Subject: Welding robot on a floor track, 300 sets a year

Hello,

We build cells that weld reinforcement cages and long steel frames. The work is longer than a fixed arm can reach, so we need a six-axis welding robot on a floor track. We expect to sell 300 sets a year.

The arm must carry 40 kg and reach 2.55 m from its first axis to the wrist centre. Most days it holds a torch, but some customers will hang a gripper on it. Tools bolt to ISO 9409-1-100-6-M8. The track needs 2.5 m of usable travel at 1 m/s. Seams have to be met within 0.5 mm.

Please find room for our usual MIG equipment. The 300 A source is 304 wide, 590 deep and 528 mm high, weighs 45 kg and has four M8 threads at 220 by 360 underneath. The feeder weighs 7 kg. Wire comes on ISO 544 spools, 103 mm wide with a 52 mm bore. Apart from the arm's own swing, everything must stay within a floor strip 6.2 m long and 1.4 m wide.

Our floors are up to 5 mm out of level along the strip, and we may drill them. The shop hoist that will lift the bare arm on and off takes 500 kg. There is spatter, grinding dust and now and then a hose, so the arm should reach IP65. Supply is 400 V three-phase, and the cell is fenced.

If the power fails, someone must be able to free each axis of the arm by hand. When it returns, work should carry on without a homing run.

Our aim is a works cost of 60,000 euros a set, without source, feeder and torch. Processes and suppliers are up to you.

Regards,
Head of cell engineering

The designer's answer:

**What the cage work asks of the arm**

The hardest static case is the arm stretched level with 40 kg on it. From axis 2 to the tool face is 1,095 + 1,282 + 135 = 2,512 mm, so the load alone asks 40 × 9.81 × 2.51 = 985 Nm. The arm's own weight adds about 2,100 Nm by estimated masses. On the track, the hardest case is a runaway carriage of about 1,450 kg hitting its end stop with the drive still pushing.

**A plain serial arm, light above the elbow**

A parallel link or a balancer would relieve axis 2, but either adds joints, and the link limits how far the forearm folds back. I take a plain serial arm and give axis 2 a large motor. Reach is 175 + 1,095 + √(1,270² + 175²) = 2,552 mm.

Base, turning frame and lower arm are ductile iron, which is stiff for its size. Elbow housing, forearm and wrist are aluminium A356. A forearm in iron would weigh about 15 kg more and, at 1.6 m, ask 235 Nm more of axis 2, whose rating has no such reserve. At 300 sets a year, cored sand castings suit all these shapes: the patterns are affordable, and only seats, faces and holes are machined. The castings need draft, 3 mm of machining stock and holes through which the cores are held. Elbow housing, forearm and wrist go out for T6 before machining.

**Where the source and the wire ride**

If source and spool stood on the floor, the wire would be pushed through a long conduit in the moving cable chain. So they ride on the carriage. The tail of the shoulder motor sweeps a radius of about 500 mm at the source's height. Beside the arm, the source would block the plugs on the cable chain's side, and on the other side it would make the strip about 1.6 m wide. Further along the track it clears the sweep, and the deck stays 860 mm wide.

The deck is 2,110 mm long, but the carriage plate under it only 1,173 mm. Of the heavy things, only the source and spool hang beyond the guide blocks. Carrying the whole deck on the track would make the track over 0.9 m longer, which the price aim rules out.

**A straight track from sawn tube**

The price aim also rules out a bed machined all over. Four box tubes of 120 × 200 × 10 and six cross tubes are welded into two sections of 2.1 m. Only the seats for rails and rack are milled, after welding and stress relief, against a 4 mm shoulder that keeps them straight. Size 45 rails, 580 mm apart, run in one piece across the joint. Six ball blocks carry the plate on risers that are ground to one height. Axis 2's peak torque of 7,800 Nm across the rails puts 7,800 / 0.58 = 13.4 kN on the three blocks of one rail. Even one block alone, with the carriage's 14.2 kN added, would bear 27.6 kN, under half the 60 kN or more that this size is rated for.

Each of the eight feet has an M20 levelling screw and an M16 hold-down screw.

**Driving and stopping 1.45 tonnes**

A ball screw about 4 m long and 40 mm thick starts to whip near 500 rpm; with a 40 mm lead that is about 0.33 m/s. A rack has no such limit. A 20-tooth pinion of module 4 moves 251 mm a turn, and a 10:1 worm gearbox turns it. At 1.2 m/s the motor runs at 2,865 rpm, within its 3,000.

Rated force is 5 kN, against 2.9 kN to reach 1 m/s in half a second. The motor gives 26 × 10 × 0.85 / 0.04 = 5.5 kN. A ball bearing beside the pinion takes the tooth load.

At the stop, ½ × 1,450 × 1.2² + 12,000 × 0.05 = 1,640 J goes into two buffers rated at 1,350 J each.

**Torque, axis by axis**

All six arm axes use bought servo motors with brakes, and reducers with their own output bearings; axes 4 and 5 have a second bearing as well.

- Axis 1: rated 1,960 Nm. With the loaded arm stretched, about 680 kg m² by estimate, that gives 2.9 rad/s².
- Axis 2: needs about 3,085 Nm and is rated 3,130. The motor gives 23 × 171 × 0.85 = 3,340 Nm.
- Axis 3: needs about 1,000 Nm and is rated 1,170.
- Axes 4, 5 and 6: rated 185, 145 and 80 Nm. Against the 392 N load these are levers of 0.47, 0.37 and 0.20 m from each axis.

Axes 5 and 6 share one motor type, which serves the price.

Axis 1 turns ±180°. A fixed lug would take its own width out of that full turn, so a pin on the frame trails a small lever against buffers on either side.

**Keeping cables alive and current out**

The motor harness runs mostly inside: up a pipe through axis 1, through the lower arm and the hollow axis 4, with open loops at axes 2 and 3. More than half a metre of it lies free, from a clamp in the base to the seals in the turning frame, to take the twist of axis 1. The last motor's lead lies in two flat turns round axis 5.

The welding bundle is 48 mm thick and gets changed, so it runs outside in clamps. The feeder sits above the elbow, where the path to the torch is short. Its shelf stands on phenolic insulators and bushes, so that welding current cannot pass from the feeder into the arm. But the wire is live back to its spool, and its brass inlet sits in an aluminium post on the deck; that post must become plastic. A chain of 200 mm radius beside the track brings in the supply.

**Power cuts and dirt**

Six guarded buttons each release one arm brake, from a 24 V feed that no stop cuts. A seventh, set apart from them, releases the track's, so that nobody stays pinned by the carriage. With the mains off the feed would be dead, so the controller's cabinet holds a 24 V battery of 7 Ah, kept charged. A measurement board counts motor turns on a lithium cell while the supply is off.

Covers have rubber gaskets, and joints have lip seals and O-rings. Plain grommets that slip over the harness would leave 1 mm all round it. So split seals sit in the cable passages, and their screws squeeze the rubber onto each cable. A lubricator feeds the six blocks and the rack.

**Putting it together and getting back in**

The track is joined, bolted to its feet and levelled, then fitted with rails and rack. The carriage runs on from the end before the buffers close it. The arm is built from the shoulder up: lower arm, elbow with forearm, then the wrist, which is assembled aside. Harness, covers, feeder and torch come last. The split seal of the two motor leads, set in with the shoulder, comes out again while their plugs pass.

Two sleeves guide the base back to its place after a lift. A guide block slides out with its riser while the deck stays on. The elbow motor leaves through the rear cover.

**Check against the brief**

- 40 kg payload: to be tested. At full stretch axis 2 has only about 45 Nm in hand, so a heavy tool's centre must then stay close to the flange, within 45 / 392 = 0.11 m; axis 5 allows 0.23 m. Reducer 2's 3,130 Nm are a rating for its life, and it bears 7,800 Nm at peaks. So the motor's 3,340 Nm would still hold the arm if its own weight asked 3,340 − 3,085 = 255 Nm, or 12%, more than estimated; its parts must be weighed.
- Reach 2.55 m: met, 2,552 mm.
- Travel 2.5 m: met, 2,767 mm between the controller's limits.
- Track speed 1 m/s: met by calculation, 1.2 m/s.
- Tool face: met, six M8 on a 100 mm circle round a 63 mm pilot.
- Seam within 0.5 mm: to be tested. The track pinion alone has 0.2 mm of play; axis 1's spur gears add 0.04 mm at full reach. A cycloidal reducer's usual 1 arc minute would be 0.74 mm there, so reducer 1 needs less play, or the camera must correct the path.
- MIG equipment: met; the source has its four screws at 220 × 360, the feeder its shelf and the spool a 50 mm spindle.
- Floor strip: met by what is drawn, about 5.54 m by 1.22 m, including the deck's overhang at the end of travel. The controller's cabinet isn't drawn yet, and must find room in the 0.66 m left at one end.
- Floor 5 mm out of level: met; at that lift the hold-down screws keep 14 mm of thread.
- 500 kg hoist: met by estimate, 435 kg without feeder and tool; to be weighed.
- IP65: to be tested. At the cable passages the split seals close the 1 mm round the harness once their rubber is squeezed to (20² − 13²) / (20² − 12²) = 0.90 of its length. The base's sole and the wrist's neck still need sealant or an O-ring.
- Freeing the arm by hand: met by calculation. With the mains off, the feed's full 5 A for half an hour take 5 × 0.5 = 2.5 Ah of the battery's 7 Ah. Axes 2 and 3 sink once freed: a plate by the buttons must say to sling the arm first. Whether the carriage, once its brake is released, can be pushed back against the worm gearbox has to be tested.
- No homing run: to be tested, with the cell's life.
- Supply: met, the seven drives and the source take 400 V three-phase.
- 60,000 euros: not costed. The short track, milled seats only, sand castings and the shared wrist motor serve it.

Other trade-offs: the stop lever must be replaced after a hard hit. The torch cable keeps axis 6 from using its full ±400°. Machined edges that run out into cast skin need a file before painting.

design.py (build123d, millimetres) builds the pieces and their assembly, and ends with product, the parts list, where each made piece names the folder of its shop programs. Part 1 of 5:

FILE: design.py
"""Six-axis welding robot, 40 kg at 2.55 m, on a rack-driven floor track."""

import math
from bisect import bisect
from collections import namedtuple
from functools import cache
from itertools import accumulate

from build123d import *


X, Y, Z = Vector(1, 0, 0), Vector(0, 1, 0), Vector(0, 0, 1)
CUT, KEEP = Mode.SUBTRACT, Mode.INTERSECT


def facing(way, x=0, y=0, z=0):
    """The plane through a point that looks along way."""
    return Plane((x, y, z), x_dir=Y if abs(way.X) > 0.5 else X, z_dir=way)


def polar(r, angle):
    return r * math.cos(math.radians(angle)), r * math.sin(math.radians(angle))


def ring(d, count, start=0):
    return [polar(d / 2, start + 360 * k / count) for k in range(count)]


def grid(xs, ys):
    return [(x, y) for x in xs for y in ys]


def row(pitch, length):
    return [(pitch * (k + 0.5) - length / 2, 0) for k in range(length // pitch)]


def oblong(x0, x1, y0, y1, r=0):
    return [(x0, y0, r), (x1, y0, r), (x1, y1, r), (x0, y1, r)]


def square(side, r=0):
    return oblong(-side / 2, side / 2, -side / 2, side / 2, r)


Bolts = namedtuple("Bolts", "seat points size length grip")  # seat: the plane under the heads; grip: what they clamp
Motor = namedtuple("Motor", "side length spigot circle screw flange shaft reach kg")
Reducer = namedtuple("Reducer", "flange body front back length output pilot bore kg")  # front, back: its flange, from the output face
Damper = namedtuple("Damper", "section foot arc lug")  # section: radius and height; lug: half the arc of what meets it
Connector = namedtuple("Connector", "body holes cut_out")  # lengths
Flange = namedtuple("Flange", "d thickness bolts")
Gear = namedtuple("Gear", "module teeth width bore thinning", defaults=[0.02])  # thinning: of each tooth, in modules

# ---------------------------------------------------------------- sizes

PITCH = {3: 0.5, 4: 0.7, 5: 0.8, 6: 1, 8: 1.25, 10: 1.5, 12: 1.75, 16: 2, 20: 2.5}  # ISO 261
PLUG_PITCH, BUTTON_PITCH = 1.5, 0.75  # fine threads: M16 plugs, M12 buttons
HEAD = {3: (5.5, 2.5), 4: (7, 3), 5: (8.5, 4), 6: (10, 5), 8: (13, 6), 10: (16, 8), 12: (18, 10), 16: (24, 14), 20: (30, 17)}  # ISO 4762, class 12.9, all fitted with thread locker
CLEAR = {3: 3.4, 4: 4.5, 5: 5.5, 6: 6.6, 8: 9, 10: 11, 12: 13.5, 16: 17.5, 20: 22}  # ISO 273
KEY = {14: (5, 2), 16: (5, 2), 19: (6, 2.5), 22: (6, 2.5), 28: (8, 3), 35: (10, 3), 40: (12, 3), 44: (12, 3), 90: (14, 3.5)}  # DIN 6885: width, height over the shaft
KEY_PLAY = {5: 0.08, 6: 0.08, 8: 0.1, 10: 0.1, 12: 0.12, 14: 0.12}  # by width: a key h9 in a keyway D10
STOCK, DRAFT, LEAD_IN = 3, 1.5, 0.8  # machining stock and draft of castings; chamfer on seats
EDGE_BREAK = 0.3  # on the cut edges of plates and channels that a hand meets
SLIP, LARGE_SLIP, RUN = 0.04, 0.14, 0.2  # play on diameter: spigots, large ones, gaps inside bought units
K5, N7, LARGE_N7, G6 = 0.01, 0.02, 0.03, 0.02  # interference of bearing seats; play of a ring that floats
SLOT_ROOM = 1.5  # at each end of a dowel in a slot
SHRINK = {14: 0.025, 19: 0.03, 28: 0.03, 40: 0.04}  # of pinions by bore: twice IT6
CORD, GROOVE_DEPTH, GROOVE_W = 2, 1.5, 2.7  # O-rings: squeezed 22 to 25%, groove filled to 78%
RAMP_L, RAMP_ANGLE = 3, 20  # lead-in for an O-ring, ISO 3601-2
GASKET_T, GASKET_GAP = 1, 0.8  # flat rubber, free and squeezed
CENTRE_THREAD = {14: 5, 19: 6, 22: 8, 28: 10, 35: 12}  # in shaft ends, DIN 332

DECK, SHOULDER_X, SHOULDER_Z, LOWER_ARM, ELBOW_Z, FOREARM, FLANGE_X = 560, 175, 495, 1095, 175, 1270, 135
POSE = {"axis 1": -10, "axis 2": 45, "axis 3": -27, "axis 4": 0, "axis 5": 72, "axis 6": 0}
CAR = Pos(0, 0, DECK)
BASE = CAR * Rot(0, 0, 90)
FRAME = BASE * Rot(0, 0, POSE["axis 1"])
LOWER = FRAME * Pos(SHOULDER_X, 0, SHOULDER_Z) * Rot(0, POSE["axis 2"], 0)
ELBOW = LOWER * Pos(0, 0, LOWER_ARM) * Rot(0, POSE["axis 3"], 0)
WRIST = ELBOW * Pos(FOREARM, 0, ELBOW_Z) * Rot(POSE["axis 4"], 0, 0)
TILT = WRIST * Rot(0, POSE["axis 5"], 0)
TOOL = TILT * Pos(FLANGE_X, 0, 0) * Rot(POSE["axis 6"], 0, 0) * Rot(0, 90, 0)

# Servo motors, reducers and gears: catalogue sizes
MAIN_MOTOR = Motor(142, 250, 130, 165, 10, 14, 28, 65, 17)
SHOULDER_MOTOR = Motor(160, 320, 130, 165, 10, 14, 28, 65, 26)  # uncooled, it holds the stretched arm with its payload
ELBOW_MOTOR = Motor(126, 170, 110, 145, 8, 12, 22, 30, 10)  # backs off its shaft inside the housing, and leaves by the rear cover
ROLL_MOTOR = Motor(80, 150, 70, 90, 6, 10, 19, 40, 4.5)
WRIST_MOTOR = Motor(60, 115, 50, 70, 5, 7, 14, 30, 1.9)
TRACK_MOTOR = Motor(172, 255, 114.3, 200, 12, 18, 35, 58, 24)
MOTOR_LID = 0.94  # where the rear cover starts, as a share of a motor's length
REDUCER_1 = Reducer(347, 308, 40, 65, 105, 270, 160, 98, 52)
REDUCER_2 = Reducer(325, 284, 55, 80, 125, 262, 180, 44, 44)
REDUCER_3 = Reducer(221, 186, 25, 45, 80, 156, 60, 36, 14)
REDUCER_4 = Reducer(182, 148, 22, 40, 62, 118, 60, 52, 8.5)
REDUCER_5 = Reducer(133, 112, 37, 47, 50, 100, 40, 24, 3.4)
REDUCER_6 = Reducer(107, 85, 15, 25, 53, 68, 24, 26, 1.7)
PINION_1, WHEEL_1 = Gear(2, 30, 26, 28), Gear(2, 125, 24, 90)
PINION_4, WHEEL_4 = Gear(1.5, 30, 20, 19), Gear(1.5, 60, 18, 44)
PINION_5, IDLER_5, WHEEL_5 = Gear(1.5, 24, 13, 14), Gear(1.5, 64, 12, 32), Gear(1.5, 48, 12, 16)
TRACK_PINION = Gear(4, 20, 36, 40, 0.05)
RATIO = {"track": 10, "axis 1": 37, "axis 2": 171, "axis 3": 145, "axis 4": 36.5, "axis 5": 49, "axis 6": 70}  # of the reducers alone


def centres(a, b):
    return a.module * (a.teeth + b.teeth) / 2


def board_holes(size):
    return grid(*((5 - side / 2, side / 2 - 5) for side in size))


def damper_bolts(bolts, damper):
    """The first three of a reducer's screws hold its damper too."""
    return Bolts(bolts.seat.offset(damper.foot), bolts.points[:3], bolts.size, bolts.length + damper.foot, bolts.grip + damper.foot)


def other_bolts(bolts):
    return bolts._replace(points=bolts.points[3:])


def motor_bolts(motor, at, length):
    """The four screws of a motor whose flange lies on the plane, its shaft along the normal."""
    return Bolts(Plane(at.location * Pos(0, 0, -motor.flange) * Rot(180, 0, 0)), ring(motor.circle, 4, 45), motor.screw, length, motor.flange)


TRACK_X, TRACK_Y, SECTION_L, GAUGE, BEAM_GAUGE = -790, -105, 2100, 580, 520
TRACK_L = 2 * SECTION_L
BEAM, CROSS_TUBE, CROSS_Z, CROSS_PITCH = (120, 200, 10, 16), (120, 120, 6, 12), 180, 980  # tubes: width, height, wall, radius
STRIP, STRIP_Z, DATUM_H = (120, 25), 280, 4  # STRIP_Z: the milled seats; DATUM_H: the shoulder left between them
BEAM_Z = STRIP_Z + DATUM_H - STRIP[1] - BEAM[1] / 2
TRACK = Pos(TRACK_X, TRACK_Y, 0)
SIDES = [TRACK, TRACK * Rot(0, 0, 180)]
SECTIONS = [TRACK * Pos(x, 0, 0) for x in (-SECTION_L / 2, SECTION_L / 2)]
BEAM_AT = [at * Rot(0, 0, turn) * Pos(0, BEAM_GAUGE / 2, 0) for turn in (0, 180) for at in SECTIONS]
RAIL_W, RAIL_H, RAIL_PITCH, RAIL_CAP, BLOCK_W, BLOCK_H, BLOCK_L = 45, 38, 105, (20, 4), 86, 70, 140  # size 45 profile rail, ISO 12090
RACK, RACK_TEETH, RACK_Y, RACK_HOLE_PITCH = 39, 334, 208, 140  # RACK_Y: its pitch line, from the track's middle
RACK_PITCH = math.pi * TRACK_PINION.module
RACK_L = RACK_TEETH * RACK_PITCH
FOOT_X, ANCHOR_T, END_T, JOINT_T = (-650, 650), 20, 20, 15
PEG_D, PEG_X, PEG_Y = 10, 560, -230  # a peg through the carriage plate into a rail strip gives the track its zero
# Two buffers at each end take 1450 kg at 1.2 m/s with the drive still pushing: 820 J and 21 kN each, on the edge of the carriage plate
BUFFER_L, BUFFER_STROKE, BUFFER_Y, END_HALF, END_TOP, STOP_T = 100, 50, (-225, -145), 350, STRIP_Z - 8, 35
TRAY, TROUGH, TROUGH_X, TROUGH_Y = (CROSS_PITCH - 4, 394, 26, 3), (SECTION_L - 4, 236, 110, 2), -1190, -670  # length, width, height, thickness
TRAY_AT = [at * Pos(k * CROSS_PITCH / 2, 0, CROSS_Z + CROSS_TUBE[1] / 2) for at in SECTIONS for k in (-1, 1)]
TROUGH_AT = [Pos(TROUGH_X + k * SECTION_L / 2, TROUGH_Y, 0) for k in (-1, 1)]
TROUGH_ANCHORS = [(-800, 0), (0, 0), (800, 0)]
FOOT_AT = [at * Pos(x, BEAM[0] / 2, ANCHOR_T) for at in BEAM_AT for x in FOOT_X]
RAIL_BOLTS = Bolts(facing(Z, 0, (GAUGE - BEAM_GAUGE) / 2, STRIP_Z + 20), row(RAIL_PITCH, SECTION_L), 12, 35, 20)  # these two in BEAM_AT
RACK_BOLTS = Bolts(facing(Z, 0, RACK_Y + 22 - BEAM_GAUGE / 2, STRIP_Z + 26), row(RACK_HOLE_PITCH, SECTION_L), 10, 40, 26)
JOINT_BOLTS = Bolts(facing(Y, 0, BEAM[0] / 2 + JOINT_T, BEAM_Z), grid((-120, -45, 45, 120), (-45, 45)), 12, 25, JOINT_T)
JOINT_AT = [side * Pos(0, BEAM_GAUGE / 2, 0) for side in SIDES]
TRAY_BOLTS = Bolts(facing(Z, z=TRAY[3]), grid((30 - CROSS_PITCH / 2, CROSS_PITCH / 2 - 30), (-140, 140)), 6, 12, TRAY[3])
FOOT_BOLTS = Bolts(facing(Y, 0, 16, 122), grid((-28, 28), (-22, 22)), 10, 30, 16)
ANCHOR_BOLT = Bolts(facing(Z, -22, 62, 26), [(0, 0)], 16, 45, 26)
LEVEL_BOLT = Bolts(facing(Z, 22, 62, 50), [(0, 0)], 20, 50, 24)
STOP_BOLTS = Bolts(facing(Z, z=STOP_T), grid((-285, -240, 240, 285), (110, 225)), 16, 55, STOP_T)
BUFFER_BOLTS = Bolts(facing(Z, z=12), grid((-28, 28), (-28, 28)), 8, 25, 12)
END_AT = [side * facing(X, TRACK_L / 2).location for side in SIDES]
STOP_AT = [end * Pos(0, 0, END_T) for end in END_AT]

# Carriage and deck, in CAR
DECK_X, DECK_HALF, DECK_T, TOP_T, TOP_INSET = (-1595, 515), 430, 20, 5, 22
DECK_TUBE, DECK_TUBE_X, DECK_TUBE_Y, CAP_T = (120, 100, 12, 20), (-1570, 499), (-350, 230), 6
PLATE_X, PLATE_HALF, PLATE_T = (-305, 868), 400, 35
PLATE_TOP = -TOP_T - DECK_T - DECK_TUBE[1]
PLATE_LOW, PLATE_FIXTURE = PLATE_TOP - PLATE_T, grid((-110, 400), (-260, 50))
BEARER_X, BEARER_Y = (-210, 210), (DECK_TUBE_Y[0] + DECK_TUBE[0] / 2, DECK_TUBE_Y[1] - DECK_TUBE[0] / 2)  # cross tubes under the arm's rear feet
TOP_PINS, TOP_PIN = [(-120, 130), (120, -130)], (10, 24)  # under the base
SPARE_HOLES = [(x, -390) for x in range(690, 811, 30)] + [(x, -485) for x in range(660, 781, 40)]
RISER_L, RISER_Y, RISER_LIP, RISER_SUNK = 200, (-51, 45), 5, 3  # its inner side bears on the plate's shoulder, and its lip on the block
RISER_TOP = PLATE_LOW + RISER_SUNK
RISER_H = DECK + RISER_TOP - STRIP_Z - BLOCK_H
BLOCKS = grid((-190, 280, 750), (TRACK_Y - GAUGE / 2, TRACK_Y + GAUGE / 2))
RISER_AT = [Pos(x, y, RISER_TOP) * Rot(0, 0, 180 * (y < TRACK_Y)) for x, y in BLOCKS]
FREE_RUN, BUFFER_Z = TRACK_L / 2 + END_T - BUFFER_L, DECK + PLATE_TOP - PLATE_T / 2
BUFFER_SEATS = [facing(-Z, y, BUFFER_Z).location for y in BUFFER_Y]
BUFFER_AT = [at * place for at in STOP_AT for place in BUFFER_SEATS]
TRAVEL = (TRACK_X - FREE_RUN - PLATE_X[0], TRACK_X + FREE_RUN - PLATE_X[1])  # from buffer to buffer; the controller's limits lie 50 inside
GEARBOX = facing(Z, 700, TRACK_Y + RACK_Y - TRACK_PINION.module * TRACK_PINION.teeth / 2, PLATE_TOP)
WORM = Plane((75, -150, 92), x_dir=-X, z_dir=Y)  # the motor's flange, in GEARBOX
TRACK_MOTOR_AT = Plane(GEARBOX.location * WORM.location)
PINION_Z = STRIP_Z + 3 - DECK - PLATE_TOP
PINION_TURN = 90 + 360 * (GEARBOX.origin.X - TRACK_X) / (TRACK_PINION.teeth * RACK_PITCH)
WELDER, WELDER_SIZE, STAND = Pos(-680, -4, 0), (304, 590, 528), Plane((-1400, -232, 0), x_dir=Y, z_dir=X)
STAND_DEPTH, SPINDLE_Z, SPINDLE_FLANGE, SPINDLE_END, COLLAR_END, SPOOL_W = 80, 235, 14, 138, 166, 103  # spool to ISO 544
DRAG_SPRING, SPRING_Z, WASHER_12 = {"wire": 2, "outer": 20, "active_coils": 3, "free_length": 26, "fitted_length": 19}, 144, (13, 24, 2.5)
POST_AT, POST_SIDE, WIRE_Z = Pos(STAND.origin.X + 65, 140, 0), 30, 95  # takes the wire off the bottom of the spool, in its plane
CHAIN_X, CHAIN_W, CHAIN_H, CHAIN_PITCH, ARM_T = -60, 200, 62, 91, 8
CHAIN_SLOPES = (180, 183, 186, 188, 190, 190, 190, 187, 182, 176, 168, 159, 153, 154, 168, *range(178, 360, 26), 360, 360, 360, 360)  # 26 a link: radius 202
CHAIN_PINS = list(accumulate((Vector(*polar(CHAIN_PITCH, a)) for a in CHAIN_SLOPES), initial=Vector(CHAIN_X + 10, PLATE_LOW - ARM_T - CHAIN_H / 2 - 4)))  # x and z
CHAIN_END = round(CHAIN_PINS[-1].X - TROUGH_AT[1].position.X)  # in the trough, at the middle of the travel
RELIEF_X, CHAIN_Z = CHAIN_END + 460, TROUGH[3] + CHAIN_H / 2
LANES = {"user": (-72, 20), "power": (-43, 26), "signal": (-16, 11), "track": (6, 16), "gas": (27, 12), "work": (47, 16), "mains": (70, 18)}  # place in the chain, diameter
TROUGH_BOLTS = [Bolts(facing(Y * side, 0, side * TROUGH[1] / 2, CHAIN_Z), [(x, 0) for x in (CHAIN_END + 35, CHAIN_END + 75, RELIEF_X - 10, RELIEF_X + 10)], 6, 10, TROUGH[3]) for side in (1, -1)]
TROUGH_HOLES = [(x, CHAIN_Z) for x, _ in TROUGH_BOLTS[0].points]
BLOCK_BOLTS = Bolts(facing(Z, z=-12), grid((-30, 30), (-30, 30)), 10, 55, RISER_H - 12)  # these two in RISER_AT
RISER_BOLTS = Bolts(facing(-Z, z=-RISER_H), grid((-85, 85), (-15, 15)), 12, 70, RISER_H)  # from below: a block slides out with its riser while the deck stays on
TUBE_BOLTS = Bolts(facing(-Z, z=RISER_TOP), [(-70, 0), (25, 0), (140, 0), (450, 0)], 12, 45, PLATE_T - RISER_SUNK)
BEARER_BOLTS = Bolts(facing(-Z, z=PLATE_LOW), [(0, 190), (0, 120), (0, -40)], 12, 50, PLATE_T)
TOP_BOLTS = Bolts(facing(Z), [(395, -195), (330, 335), (230, -365), (-1100, -365), (-1100, 335), (-1540, 60)], 8, 20, TOP_T)
GEARBOX_BOLTS = Bolts(GEARBOX.offset(160), grid((-68, 133), (-70, 84)), 12, 180, 160)
GUARD_AT, GUARD_L, GUARD_SPIGOT, PINION_HOLE = GEARBOX.offset(-PLATE_T), 125, 20, 102
PINION_BEARING, PINION_BEARING_Z = (50, 90, 20), PINION_Z + TRACK_PINION.width + 10  # ball bearing 6210
GREASER_AT, GREASER_H = Pos(842, TRACK_Y + RACK_Y - TRACK_PINION.module - 28, PLATE_LOW), -PINION_Z - PLATE_T
GREASER_BOLTS, GREASER_PORT = Bolts(facing(-Z, z=-8), [(0, -38), (0, 38)], 6, 20, 8), (12, -33, 42 - GREASER_H)
GUARD_BOLTS = Bolts(facing(-Z, z=-12), ring(123, 6), 8, 25, 12)
TRACK_MOTOR_BOLTS = motor_bolts(TRACK_MOTOR, WORM, 35)
WELDER_BOLTS = Bolts(facing(-Z, WELDER.position.X, -50, -TOP_T - DECK_T), grid((-110, 110), (-180, 180)), 8, 40, TOP_T + DECK_T)
STAND_BOLTS = Bolts(facing(-Z, STAND.origin.X - 46, STAND.origin.Y, -TOP_T - DECK_T), [(0, -40), (0, 40)], 8, 35, TOP_T + DECK_T)
COLLAR_SEAT = SPRING_Z + DRAG_SPRING["fitted_length"] + WASHER_12[2]
COLLAR_BOLT = Bolts(facing(Z, z=COLLAR_SEAT), [(0, 0)], 12, 55, COLLAR_SEAT - SPINDLE_END)  # sets the drag
WIRE_POST_BOLT = Bolts(facing(-Z, POST_AT.position.X, POST_AT.position.Y, -TOP_T - DECK_T), [(0, 0)], 8, 40, TOP_T + DECK_T)
INLET_AT = facing(Y, 0, POST_SIDE / 2, WIRE_Z)
SPINDLE_BOLT = Bolts(facing(-Z, 0, SPINDLE_Z, -14), [(0, 0)], 12, 40, 14)
CHAIN_ARM_BOLTS = Bolts(facing(-Z, CHAIN_X, TRACK_Y - PLATE_HALF + 28, PLATE_LOW - ARM_T), [(-20, 0), (20, 0)], 10, 25, ARM_T)
CHAIN_BOLTS = Bolts(facing(Z, CHAIN_X, TROUGH_Y, PLATE_LOW), grid((-20, 20), (-90, 90)), 8, 20, ARM_T)
GREASE_AT, GREASE_T = facing(X, PLATE_X[1], 235, PLATE_TOP), 5
GREASE_OUTLETS, BLOCK_PORT = range(-30, 31, 10), (60, 50, 44)  # one for each block, and one for the rack
GREASE_INLET = facing(-Z, 0, 45, -30)
GREASE_PLATE_BOLTS = Bolts(facing(Z, 0, -17, GREASE_T), [(-35, 0), (35, 0)], 6, 16, GREASE_T)
GREASE_BOLTS = Bolts(facing(Z, 0, 45, GREASE_T), [(-25, 0), (25, 0)], 6, 16, GREASE_T)

# Base, in BASE
BASE_R, BASE_TOP, BASE_ROOF, BASE_WALL, NECK_X, NECK_HALF, NECK_TOP = 232, 150, 126, 10, -290, 172, 188
FEET, FOOT_R, FOOT_HALF, FOOT_T, SLEEVE_D = (0, 120, 240), 270, 52, 36, 22
BOX_DEPTH, BOX_WALL, BOX_HALF, BOARD_Z, BOARD_T = 85, 6, (168, 87), 60, 1.6
BOX, BOX_RIM = Plane((NECK_X, 0, 97), x_dir=-Y, z_dir=-X), facing(-Z, z=GASKET_GAP)
BUTTONS, POWER_PLUG, USER_PLUG, SIGNAL_PLUG, TRACK_PLUG = [*grid((47, 85, 123), (28, 54)), (9, 41)], (20, -22), (-70, 44), (122, -22), (104, -57)  # the last button, set apart, is the track's
SIZE_10B, SIZE_24B, CONNECTOR_W = Connector(73, 83, 63), Connector(120, 130, 110), Connector(43, 32, 35)  # rectangular connectors, EN 175301-801
BRAKE_BOARD, MEASURE_BOARD = ((66, 41), (150, 64)), ((-88, -30), (104, 72))  # middle, size
CELL_HOLES = [(10.25, 20), (-36.25, 32)]  # in the measurement board, for the holder of its cell
LEVER_X, LEVER_L, LEVER_T, LEVER_SWING, PIN_R = -252, 73, 15, 38, 200
LEVER_HALF, STOP_PIN, LEVER_DOWEL, PIN_SEAT, PIN_TIGHT = 17, (20, 55), (16, 50), 30, 0.05  # hardened pins, ISO 8734, in holes reamed undersize
LEVER_PLAY = 1  # under the bush's head: more than rolled plate varies
LEVER_BUFFER = (36, 19)  # polyurethane sleeves on the dowels
LIFTING_EYES = grid((-225,), (-105, 105))
LEVER_STOPS = [tuple((Pos(LEVER_X, 0) * Rot(0, 0, side * LEVER_SWING) * Pos(40, side * (LEVER_HALF + LEVER_BUFFER[0] / 2))).position)[:2] for side in (-1, 1)]
PIPE_D, PIPE_TOP, PIPE_GROOVE = 70, 312, 3
TRUNK_D, MAIN_LEAD, ELBOW_LEAD, WRIST_LEAD = 24, 16, 13, 10  # the harness
CLAMP_AT, CLAMP_HIGH, CLAMP_PITCH = facing(Z, -242, 0, 12), 53, 26  # its last hold before axis 1
BASE_FIXTURE, FRAME_FIXTURE = ring(326, 6, 30), [polar(174, a) for a in (45, 112.5, 315)]  # holes that hold the castings on the mill
BASE_PLUGS = [facing(-Z, x, y, BASE_TOP - 8) for x, y in BASE_FIXTURE]
REDUCER_1_AT = facing(Z, z=BASE_TOP)
BASE_BOLTS = Bolts(facing(Z, z=FOOT_T), [polar(244, foot + side) for foot in FEET for side in (-4, 4)], 16, 60, FOOT_T)
SLEEVES = BASE_BOLTS.points[3:5]
OUTPUT_1_BOLTS = Bolts(facing(-Z, z=BASE_ROOF), ring(220, 12, 15), 16, 45, BASE_TOP - BASE_ROOF)
PIPE_BOLTS = Bolts(facing(-Z, z=BASE_ROOF - 6), ring(88, 3), 6, 16, 6)
BOX_BOLTS = Bolts(facing(Z, z=BOX_DEPTH), grid((-152, 152), (-71, 71)), 8, 100, BOX_DEPTH)
LUG_T, LOCK_T = 1, 0.6
EARTH_BOLT = Bolts(facing(Z, -150, 0, LUG_T + LOCK_T), [(0, 0)], 5, 10, LUG_T + LOCK_T)  # on bare iron, under the box
SOCKETS = {SIZE_24B: POWER_PLUG, SIZE_10B: USER_PLUG}
PLUG_BOLTS = {size: Bolts(facing(Z, *at, BOX_DEPTH + 4), grid((-size.holes / 2, size.holes / 2), (-CONNECTOR_W.holes / 2, CONNECTOR_W.holes / 2)), 4, 10, 4) for size, at in SOCKETS.items()}
BOARD_BOLTS = Bolts(facing(-Z, z=BOARD_Z - BOARD_T), [(x + u, v - y) for (x, y), size in (BRAKE_BOARD, MEASURE_BOARD) for u, v in board_holes(size)], 3, 8, BOARD_T)
LEVER_BOLT = Bolts(facing(Z, LEVER_X, 0, NECK_TOP + 20), [(0, 0)], 12, 40, 19)

# Turning frame, in FRAME
SKIRT_Z, SKIRT_R, SKIRT_TOP, GEAR_ROOF, WHEEL_1_Z = BASE_TOP + REDUCER_1.back, 188, 315, 300, 270
MOTOR_1_X, MOTOR_1_Z, MOTOR_2_Y, DRUM_R = -centres(PINION_1, WHEEL_1), 335, 110, 182
HUB_2_Y, HUB_3_Y = -115, -130  # the lower arm's two faces
DRUM_Y = HUB_2_Y + REDUCER_2.back
AXIS_2 = facing(Y, SHOULDER_X, 0, SHOULDER_Z)
REDUCER_2_AT = AXIS_2.offset(HUB_2_Y)
MOTOR_1_AT = Plane((MOTOR_1_X, 0, MOTOR_1_Z), x_dir=Y, z_dir=-Z)
MOTOR_2_AT = Plane((SHOULDER_X, MOTOR_2_Y, SHOULDER_Z), x_dir=-X, z_dir=-Y)
CASE_1_BOLTS = Bolts(facing(-Z, z=BASE_TOP + REDUCER_1.front), ring(328, 16, 11.25), 10, 45, REDUCER_1.back - REDUCER_1.front)
WHEEL_FLANGES = {  # on the reducers' inputs; the screws, sunk in the wheel, grip at least twice what the motor gives it
    WHEEL_1: Flange(130, 13, Bolts(facing(Z, z=17), ring(112, 6, 30), 6, 25, 17)),
    WHEEL_4: Flange(68, 8, Bolts(facing(Z, z=13), ring(58, 4, 45), 4, 20, 13)),
    WHEEL_5: Flange(44, 4, Bolts(facing(Z, z=8), ring(34, 4, 45), 4, 12, 8))}
CASE_2_BOLTS = Bolts(facing(-Y, SHOULDER_X, HUB_2_Y + REDUCER_2.front, SHOULDER_Z), ring(304, 16, -142.5), 10, 45, REDUCER_2.back - REDUCER_2.front)
DAMPER_2, SHOE_T = Damper([(144, 0), (175, 0), (175, 50, 4), (144, 50, 4)], 10, 66, 25), 4
MOTOR_1_BOLTS, MOTOR_2_BOLTS = motor_bolts(MAIN_MOTOR, MOTOR_1_AT, 30), motor_bolts(SHOULDER_MOTOR, MOTOR_2_AT, 30)
MOTOR_MOUTH, DUCT_MOUTH, MOUTH_D, HOSE_D, CLAMP_RISE = facing(Y, -16, 76, 372), facing(X, 54, -183, 321), 40, 48, 34
FRAME_CLAMPS = [Plane((*polar(SKIRT_R + 2, a), 244), x_dir=(*polar(1, a + 90), 0), z_dir=(*polar(1, a), 0)) for a in (135, 222, 268)]
DRAIN_AT = Plane(AXIS_2.from_local_coords((*polar(DRUM_R, 55), 20)), x_dir=Y, z_dir=X.rotate(Axis.Y, 55))
FRAME_PLUGS = [facing(Z, SHOULDER_X, 16, 692), facing(X, SKIRT_R - 4, 0, 286), DRAIN_AT]  # filler of axis 2; filler and level of axis 1, half way up its wheel; drain of axis 2
DRAIN_1_AT = facing(X, REDUCER_1.body / 2 - 1, 0, 20)  # in the case of reducer 1, just above its seal

# Lower arm, in LOWER. Rows: along, back, front, outer side, inner side, fullness, parting
ARM_PARTING, ARM_WALL = -175, 7
ARM_ROWS = [(*row, ARM_PARTING) for row in (
    (-104, -104, 104, -244, -125, (4, 2.1)), (10, -105, 105, -248, -125, (4, 2.2)), (90, -118, 114, -252, -104, (4.5, 3.4)),
    (190, -124, 116, -252, -86, (5, 4.2)), (480, -120, 112, -252, -102, (5, 4.2)), (700, -108, 104, -252, -112, (5, 4.2)),
    (900, -95, 95, -248, -126, (5, 4.2)), (1040, -92, 92, -243, -134, (5, 4)), (LOWER_ARM + 92, -92, 92, -238, -136, (5, 4)))]
ARM_PLANE = Plane((0, 0, 0), x_dir=Z, z_dir=Y)
CLAMP_Z, CLAMP_X, CLAMP_Y, CAP_D, CAP_DEPTH = (230, 520, 810), 22, -255, 72, 8
ARM_CLAMPS = [Plane((CLAMP_X, CLAMP_Y, z), x_dir=Z, z_dir=-Y) for z in CLAMP_Z]
CAPS = [facing(-Y, -22, -243, 104), facing(Y, 0, -108, 560), facing(Y, 0, -132, 915)]  # over the core's holes
HUB_2_BOLTS = Bolts(facing(-Y, y=-178), [polar(118, 270 + 18 * k) for k in range(-6, 7)], 12, 80, HUB_2_Y + 178)
HIDDEN_2_BOLTS = Bolts(facing(-Y, y=-141), [polar(118, a) for a in (95, 106)], 12, 45, HUB_2_Y + 141)  # reached through the cap's hole
POCKETS, POCKET_D = ring(108, 3, 172), 46
HUB_3_BOLTS = Bolts(facing(-Y, 0, -184, LOWER_ARM), [(x + u, y + v) for k, (x, y) in enumerate(POCKETS) for u, v in ring(22, 3, 352 + 120 * k)], 12, 70, HUB_3_Y + 184)
HUB_3_AT, HUB_3_PINS, HUB_PIN = facing(Y, 0, HUB_3_Y, LOWER_ARM), ring(116, 3, 8), (12, 24)  # the screws grip 4000 Nm; the pins take an emergency stop
HUB_PIN_ROOM = 0.3  # the pilot centres the hub and the first pin, in a slot, clocks it; the other two have this room in the reducer
ARM_FIXTURE = [(-20, -40), *((-45, z) for z in CLAMP_Z), (0, LOWER_ARM)]
ARM_PLUGS = [facing(Y, x, y, z) for (x, z), y in zip(ARM_FIXTURE, (-236, *3 * [CLAMP_Y - STOCK], -238))] + [facing(-Y, x, y, z) for (x, z), y in zip(ARM_FIXTURE[1:], (-87, -104, -120))]
ARM_MOUTHS = [facing(X, 116, ARM_PARTING, 260), facing(X, 95, ARM_PARTING, 900)]

# Elbow housing, its cover and the feeder's shelf, in ELBOW
SEAM_X, NOSE_X, ELBOW_WALL, COVER_WALL, PAD_Z, OUTPUT_4_X = -120, 320, 9, 5, 305, 45
COVER_RIB = 15  # inside the housing, for each of the cover's screws: slim enough to freeze with the wall
ELBOW_RIM = facing(X, SEAM_X - GASKET_GAP)
NOSE_BEARING, NOSE_SEAL, WEAR_SLEEVE_L = (120, 150, 16), (125, 150, 12), 16  # ball bearing 61824; lip seal, DIN 3760, on a hardened sleeve
ADAPTER_T, ADAPTER_STEP, GEAR_CASE_T, WHEEL_4_X, REAR_SPIGOT = 15, 6, 51, -28, 7
REAR_SEAT = {REDUCER_3: 158, REDUCER_4: 120}  # H7, with an O-ring: centres and seals what carries the motor
REDUCER_3_AT, REDUCER_4_AT = facing(Y, y=HUB_3_Y), facing(-X, OUTPUT_4_X, 0, ELBOW_Z)
ADAPTER_AT, GEAR_CASE_AT = REDUCER_3_AT.offset(REDUCER_3.length), REDUCER_4_AT.offset(REDUCER_4.length)
MOTOR_3_AT = Plane(ADAPTER_AT.offset(ADAPTER_T).origin, x_dir=-X, z_dir=-Y)
MOTOR_4_AT = facing(X, GEAR_CASE_AT.origin.X - GEAR_CASE_T, 0, ELBOW_Z - centres(PINION_4, WHEEL_4))
CASE_3_BOLTS = Bolts(facing(-Y, y=HUB_3_Y + REDUCER_3.front), ring(204, 16, 15), 8, 35, REDUCER_3.back - REDUCER_3.front)
DAMPER_3, RELIEF_D, RELIEF_Y = Damper([(94, 0), (110, 0), (110, 8), (134, 8), (134, 23, 3), (94, 23, 3)], 5, 72, 14.5), 274, -112
ADAPTER_BOLTS = Bolts(ADAPTER_AT.offset(ADAPTER_T), [polar(85.5, a) for a in (-25, 25, 90, 155, 205)], 6, 25, ADAPTER_T)
STEP_BOLT = Bolts(ADAPTER_AT.offset(ADAPTER_STEP), [(-x, -y) for x, y in ADAPTER_BOLTS.points[2:3]], 6, 16, ADAPTER_STEP)
PORT_M, PORTS_3, PORTS_4, PORTS_5 = 6, [(-71, 0), (-20, 69)], [(-40, -14), (40, -14)], [(-25, 0), (-130, 0)]  # grease goes in at the first and out at the second
CASE_4_BOLTS = Bolts(REDUCER_4_AT.offset(REDUCER_4.back), ring(166, 8, 22.5), 8, 35, REDUCER_4.back - REDUCER_4.front)
OUTPUT_4_BOLTS = Bolts(REDUCER_4_AT.offset(53), ring(84, 8), 8, 70, 53)
GEAR_CASE_BOLTS = Bolts(GEAR_CASE_AT.offset(GEAR_CASE_T), [polar(67, a) for a in (40, 140, 185, 230, 310, 355)], 6, 60, GEAR_CASE_T)
MOTOR_3_BOLTS, MOTOR_4_BOLTS = motor_bolts(ELBOW_MOTOR, MOTOR_3_AT, 25), motor_bolts(ROLL_MOTOR, MOTOR_4_AT, 20)
JUNCTION_AT = facing(-X, MOTOR_4_AT.origin.X, 0, ELBOW_Z + 60)
JUNCTION_BOLTS = Bolts(JUNCTION_AT.offset(4), [(-22, 0), (22, 0)], 4, 12, 4)
COVER_BOLTS = Bolts(Plane((SEAM_X - 14, 0, 0), x_dir=-Y, z_dir=-X), [(107, 180), (105, 100), (90, -85), (0, -155), (-125, -150), (-186, -20), (-107, 215), (0, 281)], 6, 25, 14)
SHELF_X, SHELF_Y, SHELF_Z, BAR, SHELF_T, POST_X, POST_LOW, BRACE_ANGLE = (-500, 115), (-97, 228), 319, (30, 30, 3, 2), 8, -85, 105, 31
SHELF_PADS = grid((-80, 70), (-40, 40))
SHELF_TOP, INSULATOR_L, BUSH_D, BUSH_T = SHELF_Z + BAR[1] + SHELF_T, SHELF_Z - PAD_Z, 12, 5  # insulators and bushes keep welding current out of the arm
POST_Y, BRACE_Z = SHELF_Y[1] - BAR[0] / 2, POST_LOW + 24
BRACE_L = (SHELF_Z - BRACE_Z) / math.sin(math.radians(BRACE_ANGLE))
ELBOW_MOUTH = Plane((107, 20, -99), x_dir=Y, z_dir=(74, 0, -65))
GEAR_CASE_OUTLINE = [(-73, -73, 73), (73, -73, 73), (73, 44, 40), (43, 68, 11), (43, 110, 6), (-43, 110, 6), (-43, 68, 11), (-73, 44, 40)]
WASHER_8 = (8.4, 16, 1.6)  # ISO 7089
HEAD_RISE = BUSH_T + WASHER_8[2]
SHELF_BOLTS = Bolts(facing(Z, z=SHELF_TOP + HEAD_RISE), SHELF_PADS, 8, 70, SHELF_TOP + HEAD_RISE - PAD_Z)
POST_BOLT = Bolts(facing(Y, POST_X, SHELF_Y[1] + HEAD_RISE, 175), [(0, 0)], 8, 65, HEAD_RISE + BAR[0] + INSULATOR_L)
FEEDER, FEEDER_OUTLET = Pos(-30, 5, SHELF_TOP), (160, -72, 108)
FEEDER_BOLTS = Bolts(Plane(FEEDER).offset(10), grid((-130, 130), (-40, 90)), 6, 16, 10)
SHELF_CLAMP, SHELF_HOLE = Plane((-438, 62, SHELF_TOP - SHELF_T), x_dir=Y, z_dir=-Z), (-420, 160)

# Forearm and wrist, in WRIST. Rows: along, above, below, cable side, gear side, fullness, parting
TUBE_X, NECK_R, WRIST_X, NECK_SPIGOT = OUTPUT_4_X - FOREARM, 72, -295, 100
GEAR_FACE, CABLE_FACE, FORK, TILT_HALF, GEARS_5_Y = 92, -76, 58, 55, 108
GEAR_RIM, CABLE_RIM = facing(-Y, y=GEAR_FACE + GASKET_GAP), facing(Y, y=CABLE_FACE - GASKET_GAP)
WRIST_ROWS = [(*row, 0) for row in (
    (WRIST_X - STOCK, -73, 73, -73, 73, (2.1, 2.1)), (-270, -79, 79, -92, 88, (2.8, 2.6)), (-225, -86, 86, -104, 126, (4.5, 3)),
    (-170, -87, 87, -104, 132, (6, 3)), (-90, -82, 82, -101, 132, (6, 4)), (-10, -82, 82, -100, 132, (6, 5.5)), (82, -82, 82, -100, 132, (6, 5.5)))]
WRIST_PLANE = Plane((0, 0, 0), x_dir=X, z_dir=Y)
IDLER_X = -centres(IDLER_5, WHEEL_5)
MOTOR_5_X = IDLER_X - centres(PINION_5, IDLER_5)
FOREARM_AT, REDUCER_5_AT = facing(X, TUBE_X), facing(Y, y=TILT_HALF)
MOTOR_5_AT = Plane((MOTOR_5_X, GEAR_FACE, 0), x_dir=-X, z_dir=Y)
TRUNNION_AT, IDLER_AT, PORTS_5_AT = facing(Y, y=CABLE_FACE + 5), facing(Y, IDLER_X, GEAR_FACE), facing(Y, y=WRIST_ROWS[-1][4])
TRUNNION_FLANGE, TRUNNION_D, TRUNNION_BORE, FLOAT = 66, 40, 23, 1  # FLOAT: room along axis 5, which reducer 5 alone locates
PLUG_6_D, COIL_Y, COIL_DRUM, COIL_ROOM, DRUM_TURN = 19, CABLE_FACE - 7.5, 48, 126, 100  # motor 6's lead lies in a flat coil under the cable cover
SOCKET_THREAD = (15, 6, 1)  # of the wrist motors' plugs: size, length, pitch
TILT_BEARING, IDLER_BEARING = (30, 55, 13), (12, 32, 10)  # 6006 and 6201
JOURNAL_Z, NECK_Z = NOSE_X - OUTPUT_4_X + 2, WRIST_X - TUBE_X  # along the forearm
JOURNAL_R, SPIGOT_R = (NOSE_BEARING[0] + K5) / 2, (NECK_SPIGOT - SLIP) / 2
FOREARM_ENDS = [  # its two turned ends, from the bore outward
    [(15, 5), (REDUCER_4.pilot / 2, 5), (REDUCER_4.pilot / 2, 1), (REDUCER_4.pilot / 2 + 1, 0), (JOURNAL_R, 0), (JOURNAL_R, JOURNAL_Z)],
    [(35, NECK_Z + 4), (SPIGOT_R - 1, NECK_Z + 4), (SPIGOT_R, NECK_Z + 3), (SPIGOT_R, NECK_Z), (NECK_R, NECK_Z), (NECK_R, NECK_Z - 14), (55, NECK_Z - 14), (55, NECK_Z - 19)]]
NECK_BOLTS = Bolts(facing(-X, WRIST_X - 14 - WASHER_8[2]), ring(127, 8, 22.5), 8, 30, 14 + WASHER_8[2])
CASE_5_BOLTS = Bolts(REDUCER_5_AT.offset(REDUCER_5.back), ring(123, 8, 22.5), 5, 20, REDUCER_5.back - REDUCER_5.front)
MOTOR_5_BOLTS = motor_bolts(WRIST_MOTOR, MOTOR_5_AT, 14)
PLATE_5_BOLTS = Bolts(MOTOR_5_AT.offset(8), ring(94, 4), 5, 16, 8)
IDLER_BOLT = Bolts(IDLER_AT.offset(27.6), [(0, 0)], 6, 45, 32.6)
TRUNNION_BOLTS = Bolts(facing(-Y, y=TRUNNION_AT.origin.Y), ring(53, 4, 45), 5, 14, 5)
GEAR_COVER_BOLTS = Bolts(facing(Y, y=GEAR_FACE + 24), grid((-48, -125), (-66, 66)) + grid((-205,), (-54, 54)), 5, 35, 24)
CABLE_COVER_BOLTS = Bolts(facing(-Y, y=CABLE_FACE - 8), grid((-50,), (-60, 60)) + grid((-215,), (-45, 45)), 5, 16, 8)

# Tilting housing in TILT; flange (ISO 9409-1-100-6-M8) and tool in TOOL
FLANGE_T, FLANGE_D, FLANGE_PILOT, TOOL_T, TORCH_Y, CAMERA_Y = 20, 125, 63, 16, -170, 42
REDUCER_6_AT = facing(-X, FLANGE_X - FLANGE_T)
TILT_NOSE = FLANGE_X - FLANGE_T - REDUCER_6.back
MOTOR_6_AT = Plane(REDUCER_6_AT.offset(REDUCER_6.length).origin, x_dir=-Y, z_dir=X)
OUTPUT_5_BOLTS = Bolts(REDUCER_5_AT.offset(38), ring(68, 6), 8, 50, 38)
CASE_6_BOLTS = Bolts(facing(X, TILT_NOSE + 10), ring(96, 8, 22.5), 5, 20, 10)
MOTOR_6_BOLTS = motor_bolts(WRIST_MOTOR, MOTOR_6_AT, 14)
FLANGE_BOLTS = Bolts(facing(Z, z=-13), ring(44, 6), 6, 16, FLANGE_T - 13)
TOOL_BOLTS = Bolts(facing(Z, z=7), ring(100, 6, 30), 8, 20, 7)
TOOL_OUTLINE = [(-73, 70, 14), (-73, -40, 30), (-42, -125, 30), (-42, TORCH_Y - 36, 10), (-18, TORCH_Y - 36, 4), (-18, TORCH_Y + 18, 17), (18, TORCH_Y + 18, 17),
                (18, TORCH_Y - 36, 4), (42, TORCH_Y - 36, 10), (42, -125, 30), (73, -40, 30), (73, 70, 14)]
TOOL_PIN = [(50, 0)]
TORCH_BOLTS = Bolts(facing(Z, 0, TORCH_Y, TOOL_T), grid((-26, 26), (-14, 14)), 5, 25, TOOL_T)
CAMERA_BOLTS = Bolts(facing(Z, 0, CAMERA_Y, TOOL_T + 38), [(-64, 0), (64, 0)], 5, 50, 38)
TORCH_TOP, TORCH_BEND, TORCH_ANGLE = -84, 170, 22
NOZZLE_AT = Pos(0, 0, TORCH_BEND) * Rot(TORCH_ANGLE, 0, 0) * Pos(0, 0, 50)


# ---------------------------------------------------------------- lofted bodies


def section(x, y0, y1, z0, z1, n, mid, slope, side):
    """The outline across X at x: y0 to y1 wide at height mid, z0 to z1 high. n: 2 an ellipse, 3 full, 6 nearly square; (above, below) if they differ. Both halves lean in from mid by slope, the draft."""
    y, half, edges = (y0 + y1) / 2, (y1 - y0) / 2, []
    for high, power in zip((z1 - mid, z0 - mid), n if isinstance(n, tuple) else (n, n)):
        if abs(high) < 1e-6:
            edges.append(Edge.make_line((x, y1, mid), (x, y0, mid)))
            continue
        lean = min(slope * abs(high), 0.6 * half)
        turns = [k * math.pi / 400 for k in range(401)]
        rise = [abs(math.sin(t)) ** (2 / power) if 0 < k < 400 else 0 for k, t in enumerate(turns)]
        fine = [Vector(x, y + (half - lean * r) * math.copysign(abs(math.cos(t)) ** (2 / power), math.cos(t)), mid + high * r) for t, r in zip(turns, rise)]
        run = [0, *accumulate((b - a).length for a, b in zip(fine, fine[1:]))]
        spots = [(bisect(run, s := run[-1] * k / 12) - 1, s) for k in range(1, 12)]
        points = [fine[0], *(fine[i] + (fine[i + 1] - fine[i]) * ((s - run[i]) / (run[i + 1] - run[i])) for i, s in spots), fine[-1]]
        ways = [Vector(0, -lean, way * high).normalized() * (run[-1] / 12) for way in (1, -1)]
        edges.append(Edge.make_spline(points, ways, parameters=list(range(13)), scale=False))
    return Wire([edges[side < 0], Edge.make_line((x, y0, mid), (x, y1, mid))] if side else edges)


def rounded(s, depth, how):
    """Rows that close the end s over depth: a "dome", a barrel about "y" or "z" (which narrows at its tip, for draft), or "flat" with an edge of that radius."""
    x, y0, y1, z0, z1, n, mid = s
    y, out = (y0 + y1) / 2, []
    for f in (0.12, 0.2, 0.3, 0.4, 0.5, 0.6, 0.7, 0.8, 0.87, 0.93, 0.97, 0.99, 1):
        fy, fz = {"dome": (f, f), "y": (1, f), "z": (f, 1 - (1 - f) ** 4 * 1.3), "flat": (1, 1)}[how]
        edge = abs(depth) * (1 - f) * (how == "flat")
        out.append((x + depth * (1 - math.sqrt(1 - f * f)), y + (y0 - y) * fy + edge, y + (y1 - y) * fy - edge, mid + (z0 - mid) * fz + edge, mid + (z1 - mid) * fz - edge, n, mid))
    return out


def even(rows):
    """Rows at even steps, on curves that pass through the given ones and never overshoot them: a loft through uneven sections bulges."""
    flat = [(*r[:5], *(r[5] if isinstance(r[5], tuple) else (r[5], r[5])), r[6]) for r in rows]
    steps = [math.hypot(b[0] - a[0], max(abs(v - u) for u, v in zip(a[1:5], b[1:5]))) for a, b in zip(flat, flat[1:])]
    rates = [[(v - u) / h for u, v in zip(a, b)] for a, b, h in zip(flat, flat[1:], steps)]
    slopes = [rates[0], *([2 * p * q / (p + q) if p * q > 0 else 0 for p, q in zip(a, b)] for a, b in zip(rates, rates[1:])), rates[-1]]
    out, count = [], min(max(round(sum(steps) / 15), 20), 40)
    for i in range(count):
        s, k = i * sum(steps) / (count - 1), 0
        while k < len(steps) - 1 and s > steps[k]:
            s, k = s - steps[k], k + 1
        t, h = s / steps[k], steps[k]
        r = [(1 + 2 * t) * (1 - t) ** 2 * a + t * (1 - t) ** 2 * h * p + t * t * (3 - 2 * t) * b + t * t * (t - 1) * h * q for a, b, p, q in zip(flat[k], flat[k + 1], slopes[k], slopes[k + 1])]
        out.append((*r[:5], (r[5], r[6]), r[7]))
    return out


def laid(rows, wall, start, end, past):
    rows = [(*r[:5], r[5] if len(r) > 5 else 2.5, r[6] if len(r) > 6 else (r[3] + r[4]) / 2) for r in rows]
    if wall:
        slope = lambda k, i: (rows[min(k + 1, len(rows) - 1)][i] - rows[max(k - 1, 0)][i]) / (rows[min(k + 1, len(rows) - 1)][0] - rows[max(k - 1, 0)][0])
        rows = [(r[0], *(r[i] + wall * math.hypot(1, slope(k, i)) * (1 if i % 2 else -1) for i in range(1, 5)), *r[5:]) for k, r in enumerate(rows)]
    for way, how in ((1, start), (-1, end)):
        first, rest = (rows[0], rows[1:]) if way > 0 else (rows[-1], rows[-2::-1])
        first = (first[0] + way * (wall if how else -past * bool(wall)), *first[1:])
        rows = ((rounded(first, way * max(how[0] - wall, 1), how[1]) if how else [first]) + rest)[::way]
    return even(rows)


def body(rows, wall=0.0, start=None, end=None, side=0, past=1.0, draft=1.5, at=Plane.XY):
    """A smooth solid along X through rows (x, y0, y1, z0, z1, n, mid); n and mid may be left off; mid = z0 (a flat bottom) is for solid bodies with square or dome ends only.
    start, end: (depth, "dome", "y", "z" or "flat") closes that end inside the first or last x, round or with an edge radius, and the next row lies further in than depth; None cuts it square and leaves it open.
    With wall: the room inside, which runs past an open end. side: 1 or -1 gives only what lies above or below mid; a room then reaches 1 past it, so that a half shell is the one less the other. at: where X, Y and Z lie."""
    rows = [(*r[:6], r[6] - side * bool(wall)) for r in laid(rows, wall, start, end, past)]
    near = [(rows[max(k - 1, 0)], rows[min(k + 1, len(rows) - 1)]) for k in range(len(rows))]
    steep = [min(math.hypot(1, max(abs(b[1] - a[1]), abs(b[2] - a[2])) / (b[0] - a[0])), 4) for a, b in near]
    return Solid.make_loft([at * section(*r, math.tan(math.radians(draft)) * s, side) for r, s in zip(rows, steep)])


# ---------------------------------------------------------------- features


def sketch(corners, at=Plane.XY):
    """A face through corners (x, y) or (x, y, radius)."""
    edges, ends = [], []
    for before, corner, after in zip(corners[-1:] + corners[:-1], corners, corners[1:] + corners[:1]):
        c = Vector(*corner[:2])
        if len(corner) > 2 and corner[2]:
            u, v = ((Vector(*other[:2]) - c).normalized() for other in (before, after))
            half, r = math.radians(u.get_angle(v)) / 2, corner[2]
            a, b = (c + way * (r / math.tan(half)) for way in (u, v))
            edges.append([Edge.make_three_point_arc(a, c + (u + v).normalized() * (r / math.sin(half) - r), b)])
        else:
            a = b = c
            edges.append([])
        ends.append((a, b))
    for arc, (_, start), (end, _) in zip(edges, ends, ends[1:] + ends[:1]):
        if (end - start).length > 1e-6:
            arc.append(Edge.make_line(start, end))
    return at * Face(Wire([edge for pair in edges for edge in pair]))


def inset(corners, by):
    """The corners of a counter-clockwise outline, moved inward."""
    out = []
    for before, corner, after in zip(corners[-1:] + corners[:-1], corners, corners[1:] + corners[:1]):
        c = Vector(*corner[:2])
        u, v = (c - Vector(*before[:2])).normalized(), (Vector(*after[:2]) - c).normalized()
        moved = c + Z.cross(u + v) * (by / (1 + u.dot(v)))
        r = corner[2] if len(corner) > 2 else 0
        out.append((moved.X, moved.Y, r and max(r - math.copysign(1, u.cross(v).Z) * by, 2)))
    return out


def prism(corners, z0, z1, at=Plane.XY, mode=Mode.ADD):
    extrude(sketch(corners, at.offset(z0)), z1 - z0, dir=at.z_dir, mode=mode)


def block(x0, x1, y0, y1, z0, z1, r=0, mode=Mode.ADD):
    """A box with all its edges rounded by r."""
    box = Solid.make_box(x1 - x0, y1 - y0, z1 - z0, Plane((x0, y0, z0)))
    add(box.fillet(r, box.edges()) if r else box, mode=mode)


def discs(d, z0, z1, at=Plane.XY, points=((0, 0),), mode=Mode.ADD):
    add([at * Solid.make_cylinder(d / 2, z1 - z0, Plane((x, y, z0))) for x, y in points], mode=mode)


def spun(profile, at=Plane.XY, mode=Mode.ADD):
    """A profile of (radius, height) revolved about the plane's normal."""
    revolve(at * sketch(profile, Plane.XZ.rotated((0, 0, 40))), Axis(at.origin, at.z_dir), mode=mode)


def drafted(corners, height, at=Plane.XY, edge=0, draft=DRAFT, mode=Mode.ADD):
    """A cast pad that narrows as it rises from the plane, its top edge rounded."""
    top = at.offset(height)
    pad = Solid.make_loft([sketch(corners, at).outer_wire(), sketch(inset(corners, height * math.tan(math.radians(draft))), top).outer_wire()], True)
    add(pad.fillet(edge, pad.faces().sort_by(Axis(top.origin, top.z_dir))[-1].edges()) if edge else pad, mode=mode)


def astride(corners, right, left, edge=0):
    """An outline in x and z, drafted to both sides of the parting at y = 0."""
    drafted(corners, right, facing(-Y), edge)
    drafted([(c[0], -c[1], *c[2:]) for c in corners[::-1]], left, facing(Y), edge)


def sector(inner, outer, middle, half, r):
    """The corners of a lug between two radii, whose ends point at the axis."""
    out = 1 / math.cos(math.radians(half))
    return [(*polar(outer, middle - half), r), (*polar(outer * out, middle), 0.6 * outer), (*polar(outer, middle + half), r),
            (*polar(inner, middle + half), r), (*polar(inner * out, middle), 0.7 * inner), (*polar(inner, middle - half), r)]

def boss(d, z0, z1, at=Plane.XY, edge=0, mode=Mode.ADD):
    """A round cast boss, d across at z0, that narrows toward z1."""
    spun([(0, z0), (d / 2, z0), (d / 2 - abs(z1 - z0) * math.tan(math.radians(DRAFT)), z1, edge), (0, z1)], at, mode)


def through(sections, ruled=False, mode=Mode.ADD):
    """A loft along x through (x, corners in y and z)."""
    add(Solid.make_loft([sketch(corners, facing(X, x)).outer_wire() for x, corners in sections], ruled), mode=mode)


# Machined features. Each is cut and also noted on the piece, so that its program works to the same sizes.


def noted(p, **feature):
    vars(p).setdefault("features", []).append(feature)


def finished(p):
    part = p.part
    part.features = vars(p).get("features", [])
    return part


def faced(p, at, outline=None, height=12):
    """Takes off what stands over the plane: all of it, or within an outline (corners, or a diameter)."""
    if isinstance(outline, (int, float)):
        discs(outline, 0, height, at, mode=CUT)
    else:
        prism(outline or square(3000), 0, height, at, CUT)
    noted(p, kind="face", at=at, outline=outline, height=height)


def seat(p, at, d, depth, lead=LEAD_IN):
    """A bore H7 with a flat shoulder and a lead-in."""
    spun([(0, -depth), (d / 2, -depth), *([(d / 2, -lead), (d / 2 + lead, 0)] if lead else [(d / 2, 0)]), (0, 0)], at, CUT)
    noted(p, kind="seat", at=at, d=d, depth=depth, lead=lead)


def ramp(p, at, d):
    """The shallow cone over which an O-ring enters a bore."""
    spun([(0, -RAMP_L), (d / 2, -RAMP_L), (d / 2 + RAMP_L * math.tan(math.radians(RAMP_ANGLE)), 0), (0, 0)], at, CUT)
    noted(p, kind="ramp", at=at, d=d, depth=RAMP_L, angle=RAMP_ANGLE)


def slotted(p, at, point, width, depth):
    """A slot for a dowel. It points at the plane's origin, so that the dowel only clocks the piece."""
    mouth = Plane(at.location * Pos(*point) * Rot(0, 0, math.degrees(math.atan2(*point[::-1]))))
    corners = oblong(-width / 2 - SLOT_ROOM, width / 2 + SLOT_ROOM, -width / 2, width / 2, width / 2)
    prism(corners, -depth, 0, mouth, CUT)
    noted(p, kind="slot", at=mouth, corners=corners, depth=depth)


def register(p, at, d, height):
    """A milled spigot with a lead-in."""
    spun([(0, 0), (d / 2, 0), (d / 2, height - LEAD_IN), (d / 2 - LEAD_IN, height), (0, height)], at)
    noted(p, kind="register", at=at, d=d, height=height, lead=LEAD_IN)


def drilled(p, at, points, d, depth, kind="hole"):
    """kind: a plain "hole", a "reamed" or "blind reamed" one, a flat "counterbore", or a hole for the "fixture"."""
    discs(d, -depth, 0, at, points, CUT)
    noted(p, kind=kind, at=at, points=points, d=d, depth=depth)


def tapped(p, at, points, size, depth, blind=True, pitch=None):
    """A blind hole's tap drill goes two pitches deeper."""
    pitch = pitch or PITCH[size]
    discs(size, -depth, 0, at, points, CUT)
    if blind:
        discs(round(size - pitch + 0.01, 1), -depth - 2 * pitch, -depth, at, points, CUT)
    noted(p, kind="tapped", at=at, points=points, d=size, depth=depth, blind=blind, pitch=pitch)


def within(bolts, frame):
    """The screws as a piece sees them whose own origin lies at frame."""
    return bolts._replace(seat=Plane((frame.location if isinstance(frame, Plane) else frame).inverse() * bolts.seat.location))


def repeated(bolts, places):
    return bolts._replace(points=[(x + u, y + v) for x, y in places for u, v in bolts.points])


def clearance(p, bolts, sunk=0, end=None):
    """The holes that the screws pass through; sunk: a counterbore of that depth over their seat."""
    if sunk:
        drilled(p, bolts.seat.offset(sunk), bolts.points, math.ceil(HEAD[bolts.size][0] * 1.1), sunk, "counterbore")
    drilled(p, bolts.seat, bolts.points, CLEAR[bolts.size], end or bolts.grip)


def threads(p, bolts, wall=0, below=0):
    """The threads that the screws go into: blind, or through a wall; below: what else lies between."""
    depth = wall or math.ceil(bolts.length - bolts.grip - below + 1.5 * PITCH[bolts.size])
    tapped(p, bolts.seat.offset(-bolts.grip - below), bolts.points, bolts.size, depth, not wall)


def keyway(d):
    """In a hub: its width, and its height over the shaft."""
    width, over = KEY[d]
    return width + KEY_PLAY[width], over + 0.2


def key(d, z0, z1, mode=Mode.ADD):
    """A parallel key on a shaft, toward +x, or its keyway."""
    width, over = KEY[d]
    if mode == CUT:
        width, over = keyway(d)
    block(d / 2 - 3, d / 2 + over, -width / 2, width / 2, z0, z1, mode=mode)


def tube(size, z0, z1, at):
    w, h, wall, r = size
    prism(oblong(-w / 2, w / 2, -h / 2, h / 2, r), z0, z1, at)
    prism(oblong(wall - w / 2, w / 2 - wall, wall - h / 2, h / 2 - wall, max(r - wall, 0)), z0, z1, at, CUT)


def teeth(gear):
    """Involute teeth of 20 degrees, the first on +x."""
    m, pressure = gear.module, math.radians(20)
    r = m * gear.teeth / 2
    base, root = r * math.cos(pressure), r - 1.25 * m
    low = max(base, root)

    def flank(radius, tooth, side):
        roll = math.acos(min(base / radius, 1))
        half = (math.pi / 2 - gear.thinning) * m / (2 * r) + math.tan(pressure) - pressure - math.tan(roll) + roll
        return Vector(*polar(radius, 360 * tooth / gear.teeth + side * math.degrees(half)))

    edges, radii = [], (low, (2 * low + r + m) / 3, r + m)
    for k in range(gear.teeth):
        for side in (-1, 1):
            edges.append(Edge.make_three_point_arc(*(flank(radius, k, side) for radius in radii)))
            if low > root:
                edges.append(Edge.make_line(flank(root, k, side), flank(low, k, side)))
        edges += [Edge.make_line(flank(r + m, k, -1), flank(r + m, k, 1)), Edge.make_line(flank(root, k, 1), flank(root, k + 1, -1))]
    face = Face(Wire(edges))
    return face.fillet_2d(0.5 * m, [v for v in face.vertices() if math.hypot(v.X, v.Y) < root + 0.01]) if m > 2 else face


# ---------------------------------------------------------------- castings as poured: skins, and the rooms that cores leave


@cache
def base_skin():
    with BuildPart() as p:
        floor = Plane.XY.offset(-STOCK)
        neck = [(-NECK_HALF - 3, -STOCK), (NECK_HALF + 3, -STOCK), (NECK_HALF - 2, NECK_TOP, 20), (2 - NECK_HALF, NECK_TOP, 20)]
        prism(neck, NECK_X - 10, -100, facing(X))
        prism([(NECK_X - 6, -10), (-128, -10), (-140, 200), (NECK_X - 2, 200)], -200, 200, facing(-Y), KEEP)
        spun([(0, -STOCK), (BASE_R, -STOCK), (BASE_R - 5, 128, 22), (186, BASE_TOP - 6, 20), (0, BASE_TOP - 6)])
        spun([(0, BASE_TOP - 8), (179, BASE_TOP - 8, 5), (184, 200), (0, 200)], mode=CUT)  # clears the reducer's bolts
        boss(REDUCER_1.output + 10, 140, BASE_TOP + STOCK)
        for angle in FEET:
            at = floor.rotated((0, 0, angle))
            drafted(oblong(170, FOOT_R, -FOOT_HALF - 4, FOOT_HALF + 4, 14), FOOT_T + 2 * STOCK, at, 3)
            add(Solid.make_loft([sketch(oblong(180, r, -w, w, 6), at.offset(z)).outer_wire() for r, w, z in ((FOOT_R - 5, FOOT_HALF - 2, 30), (226, FOOT_HALF - 5, 138))]))
            drafted(oblong(203, 320, -41, 41, 15), 160, facing(-Z, z=FOOT_T + STOCK + 160).rotated((0, 0, angle)), mode=CUT)  # leaves two ribs
    return p.part


@cache
def frame_skin():
    with BuildPart() as p:
        spun([(0, SKIRT_Z - 2), (SKIRT_R - 8, SKIRT_Z - 2), (SKIRT_R, 262, 30), (SKIRT_R - 4, SKIRT_TOP - 5, 30), (0, SKIRT_TOP + 9)])
        spun([(0, DRUM_Y - STOCK), (DRUM_R - 2, DRUM_Y - STOCK, 6), (DRUM_R, 0), (DRUM_R - 3, 52, 40), (118, 98, 14), (0, 98)], AXIS_2)
        drafted(square(146, 8), 19, AXIS_2.offset(MOTOR_2_Y + STOCK - 19))  # seat of motor 2
        astride([(-66, 280, 14), (170, 280, 14), (250, 400, 30), (130, 600, 30), (10, 575, 40), (-60, 440, 60)], 33, 84, 8)  # pedestal
        astride([(-202, 248, 16), (-50, 248, 16), (-50, MOTOR_1_Z + 5, 16), (-240, MOTOR_1_Z + 5, 14), (-240, 290, 16)], 84, 84, 10)  # seat of motor 1
        astride([(170, SKIRT_Z - 6), (PIN_R + 20, SKIRT_Z - 6, 6), (PIN_R + 20, 254, 6), (170, 254)], 20, 20)  # holds the stop pin
        drafted([(-164, 274, 24), (60, 274, 24), (60, 356, 24), (-105, 356, 52)], 218, facing(-Y), 16)  # harness duct
        astride([(-22, 480, 8), (90, 480, 8), (90, 668, 20), (-18, 660, 34)], 16, 16, 5)  # lifting eye
        astride(oblong(SHOULDER_X - 18, SHOULDER_X + 18, 660, 692, 6), 18, 34, 4)  # oil filler
        drafted([(-58, 398, 8), (8, 392, 8), (2, 436, 8), (-36, 440, 8)], 46, facing(-Y, y=-26), 3, 4)  # calibration lug
    return p.part
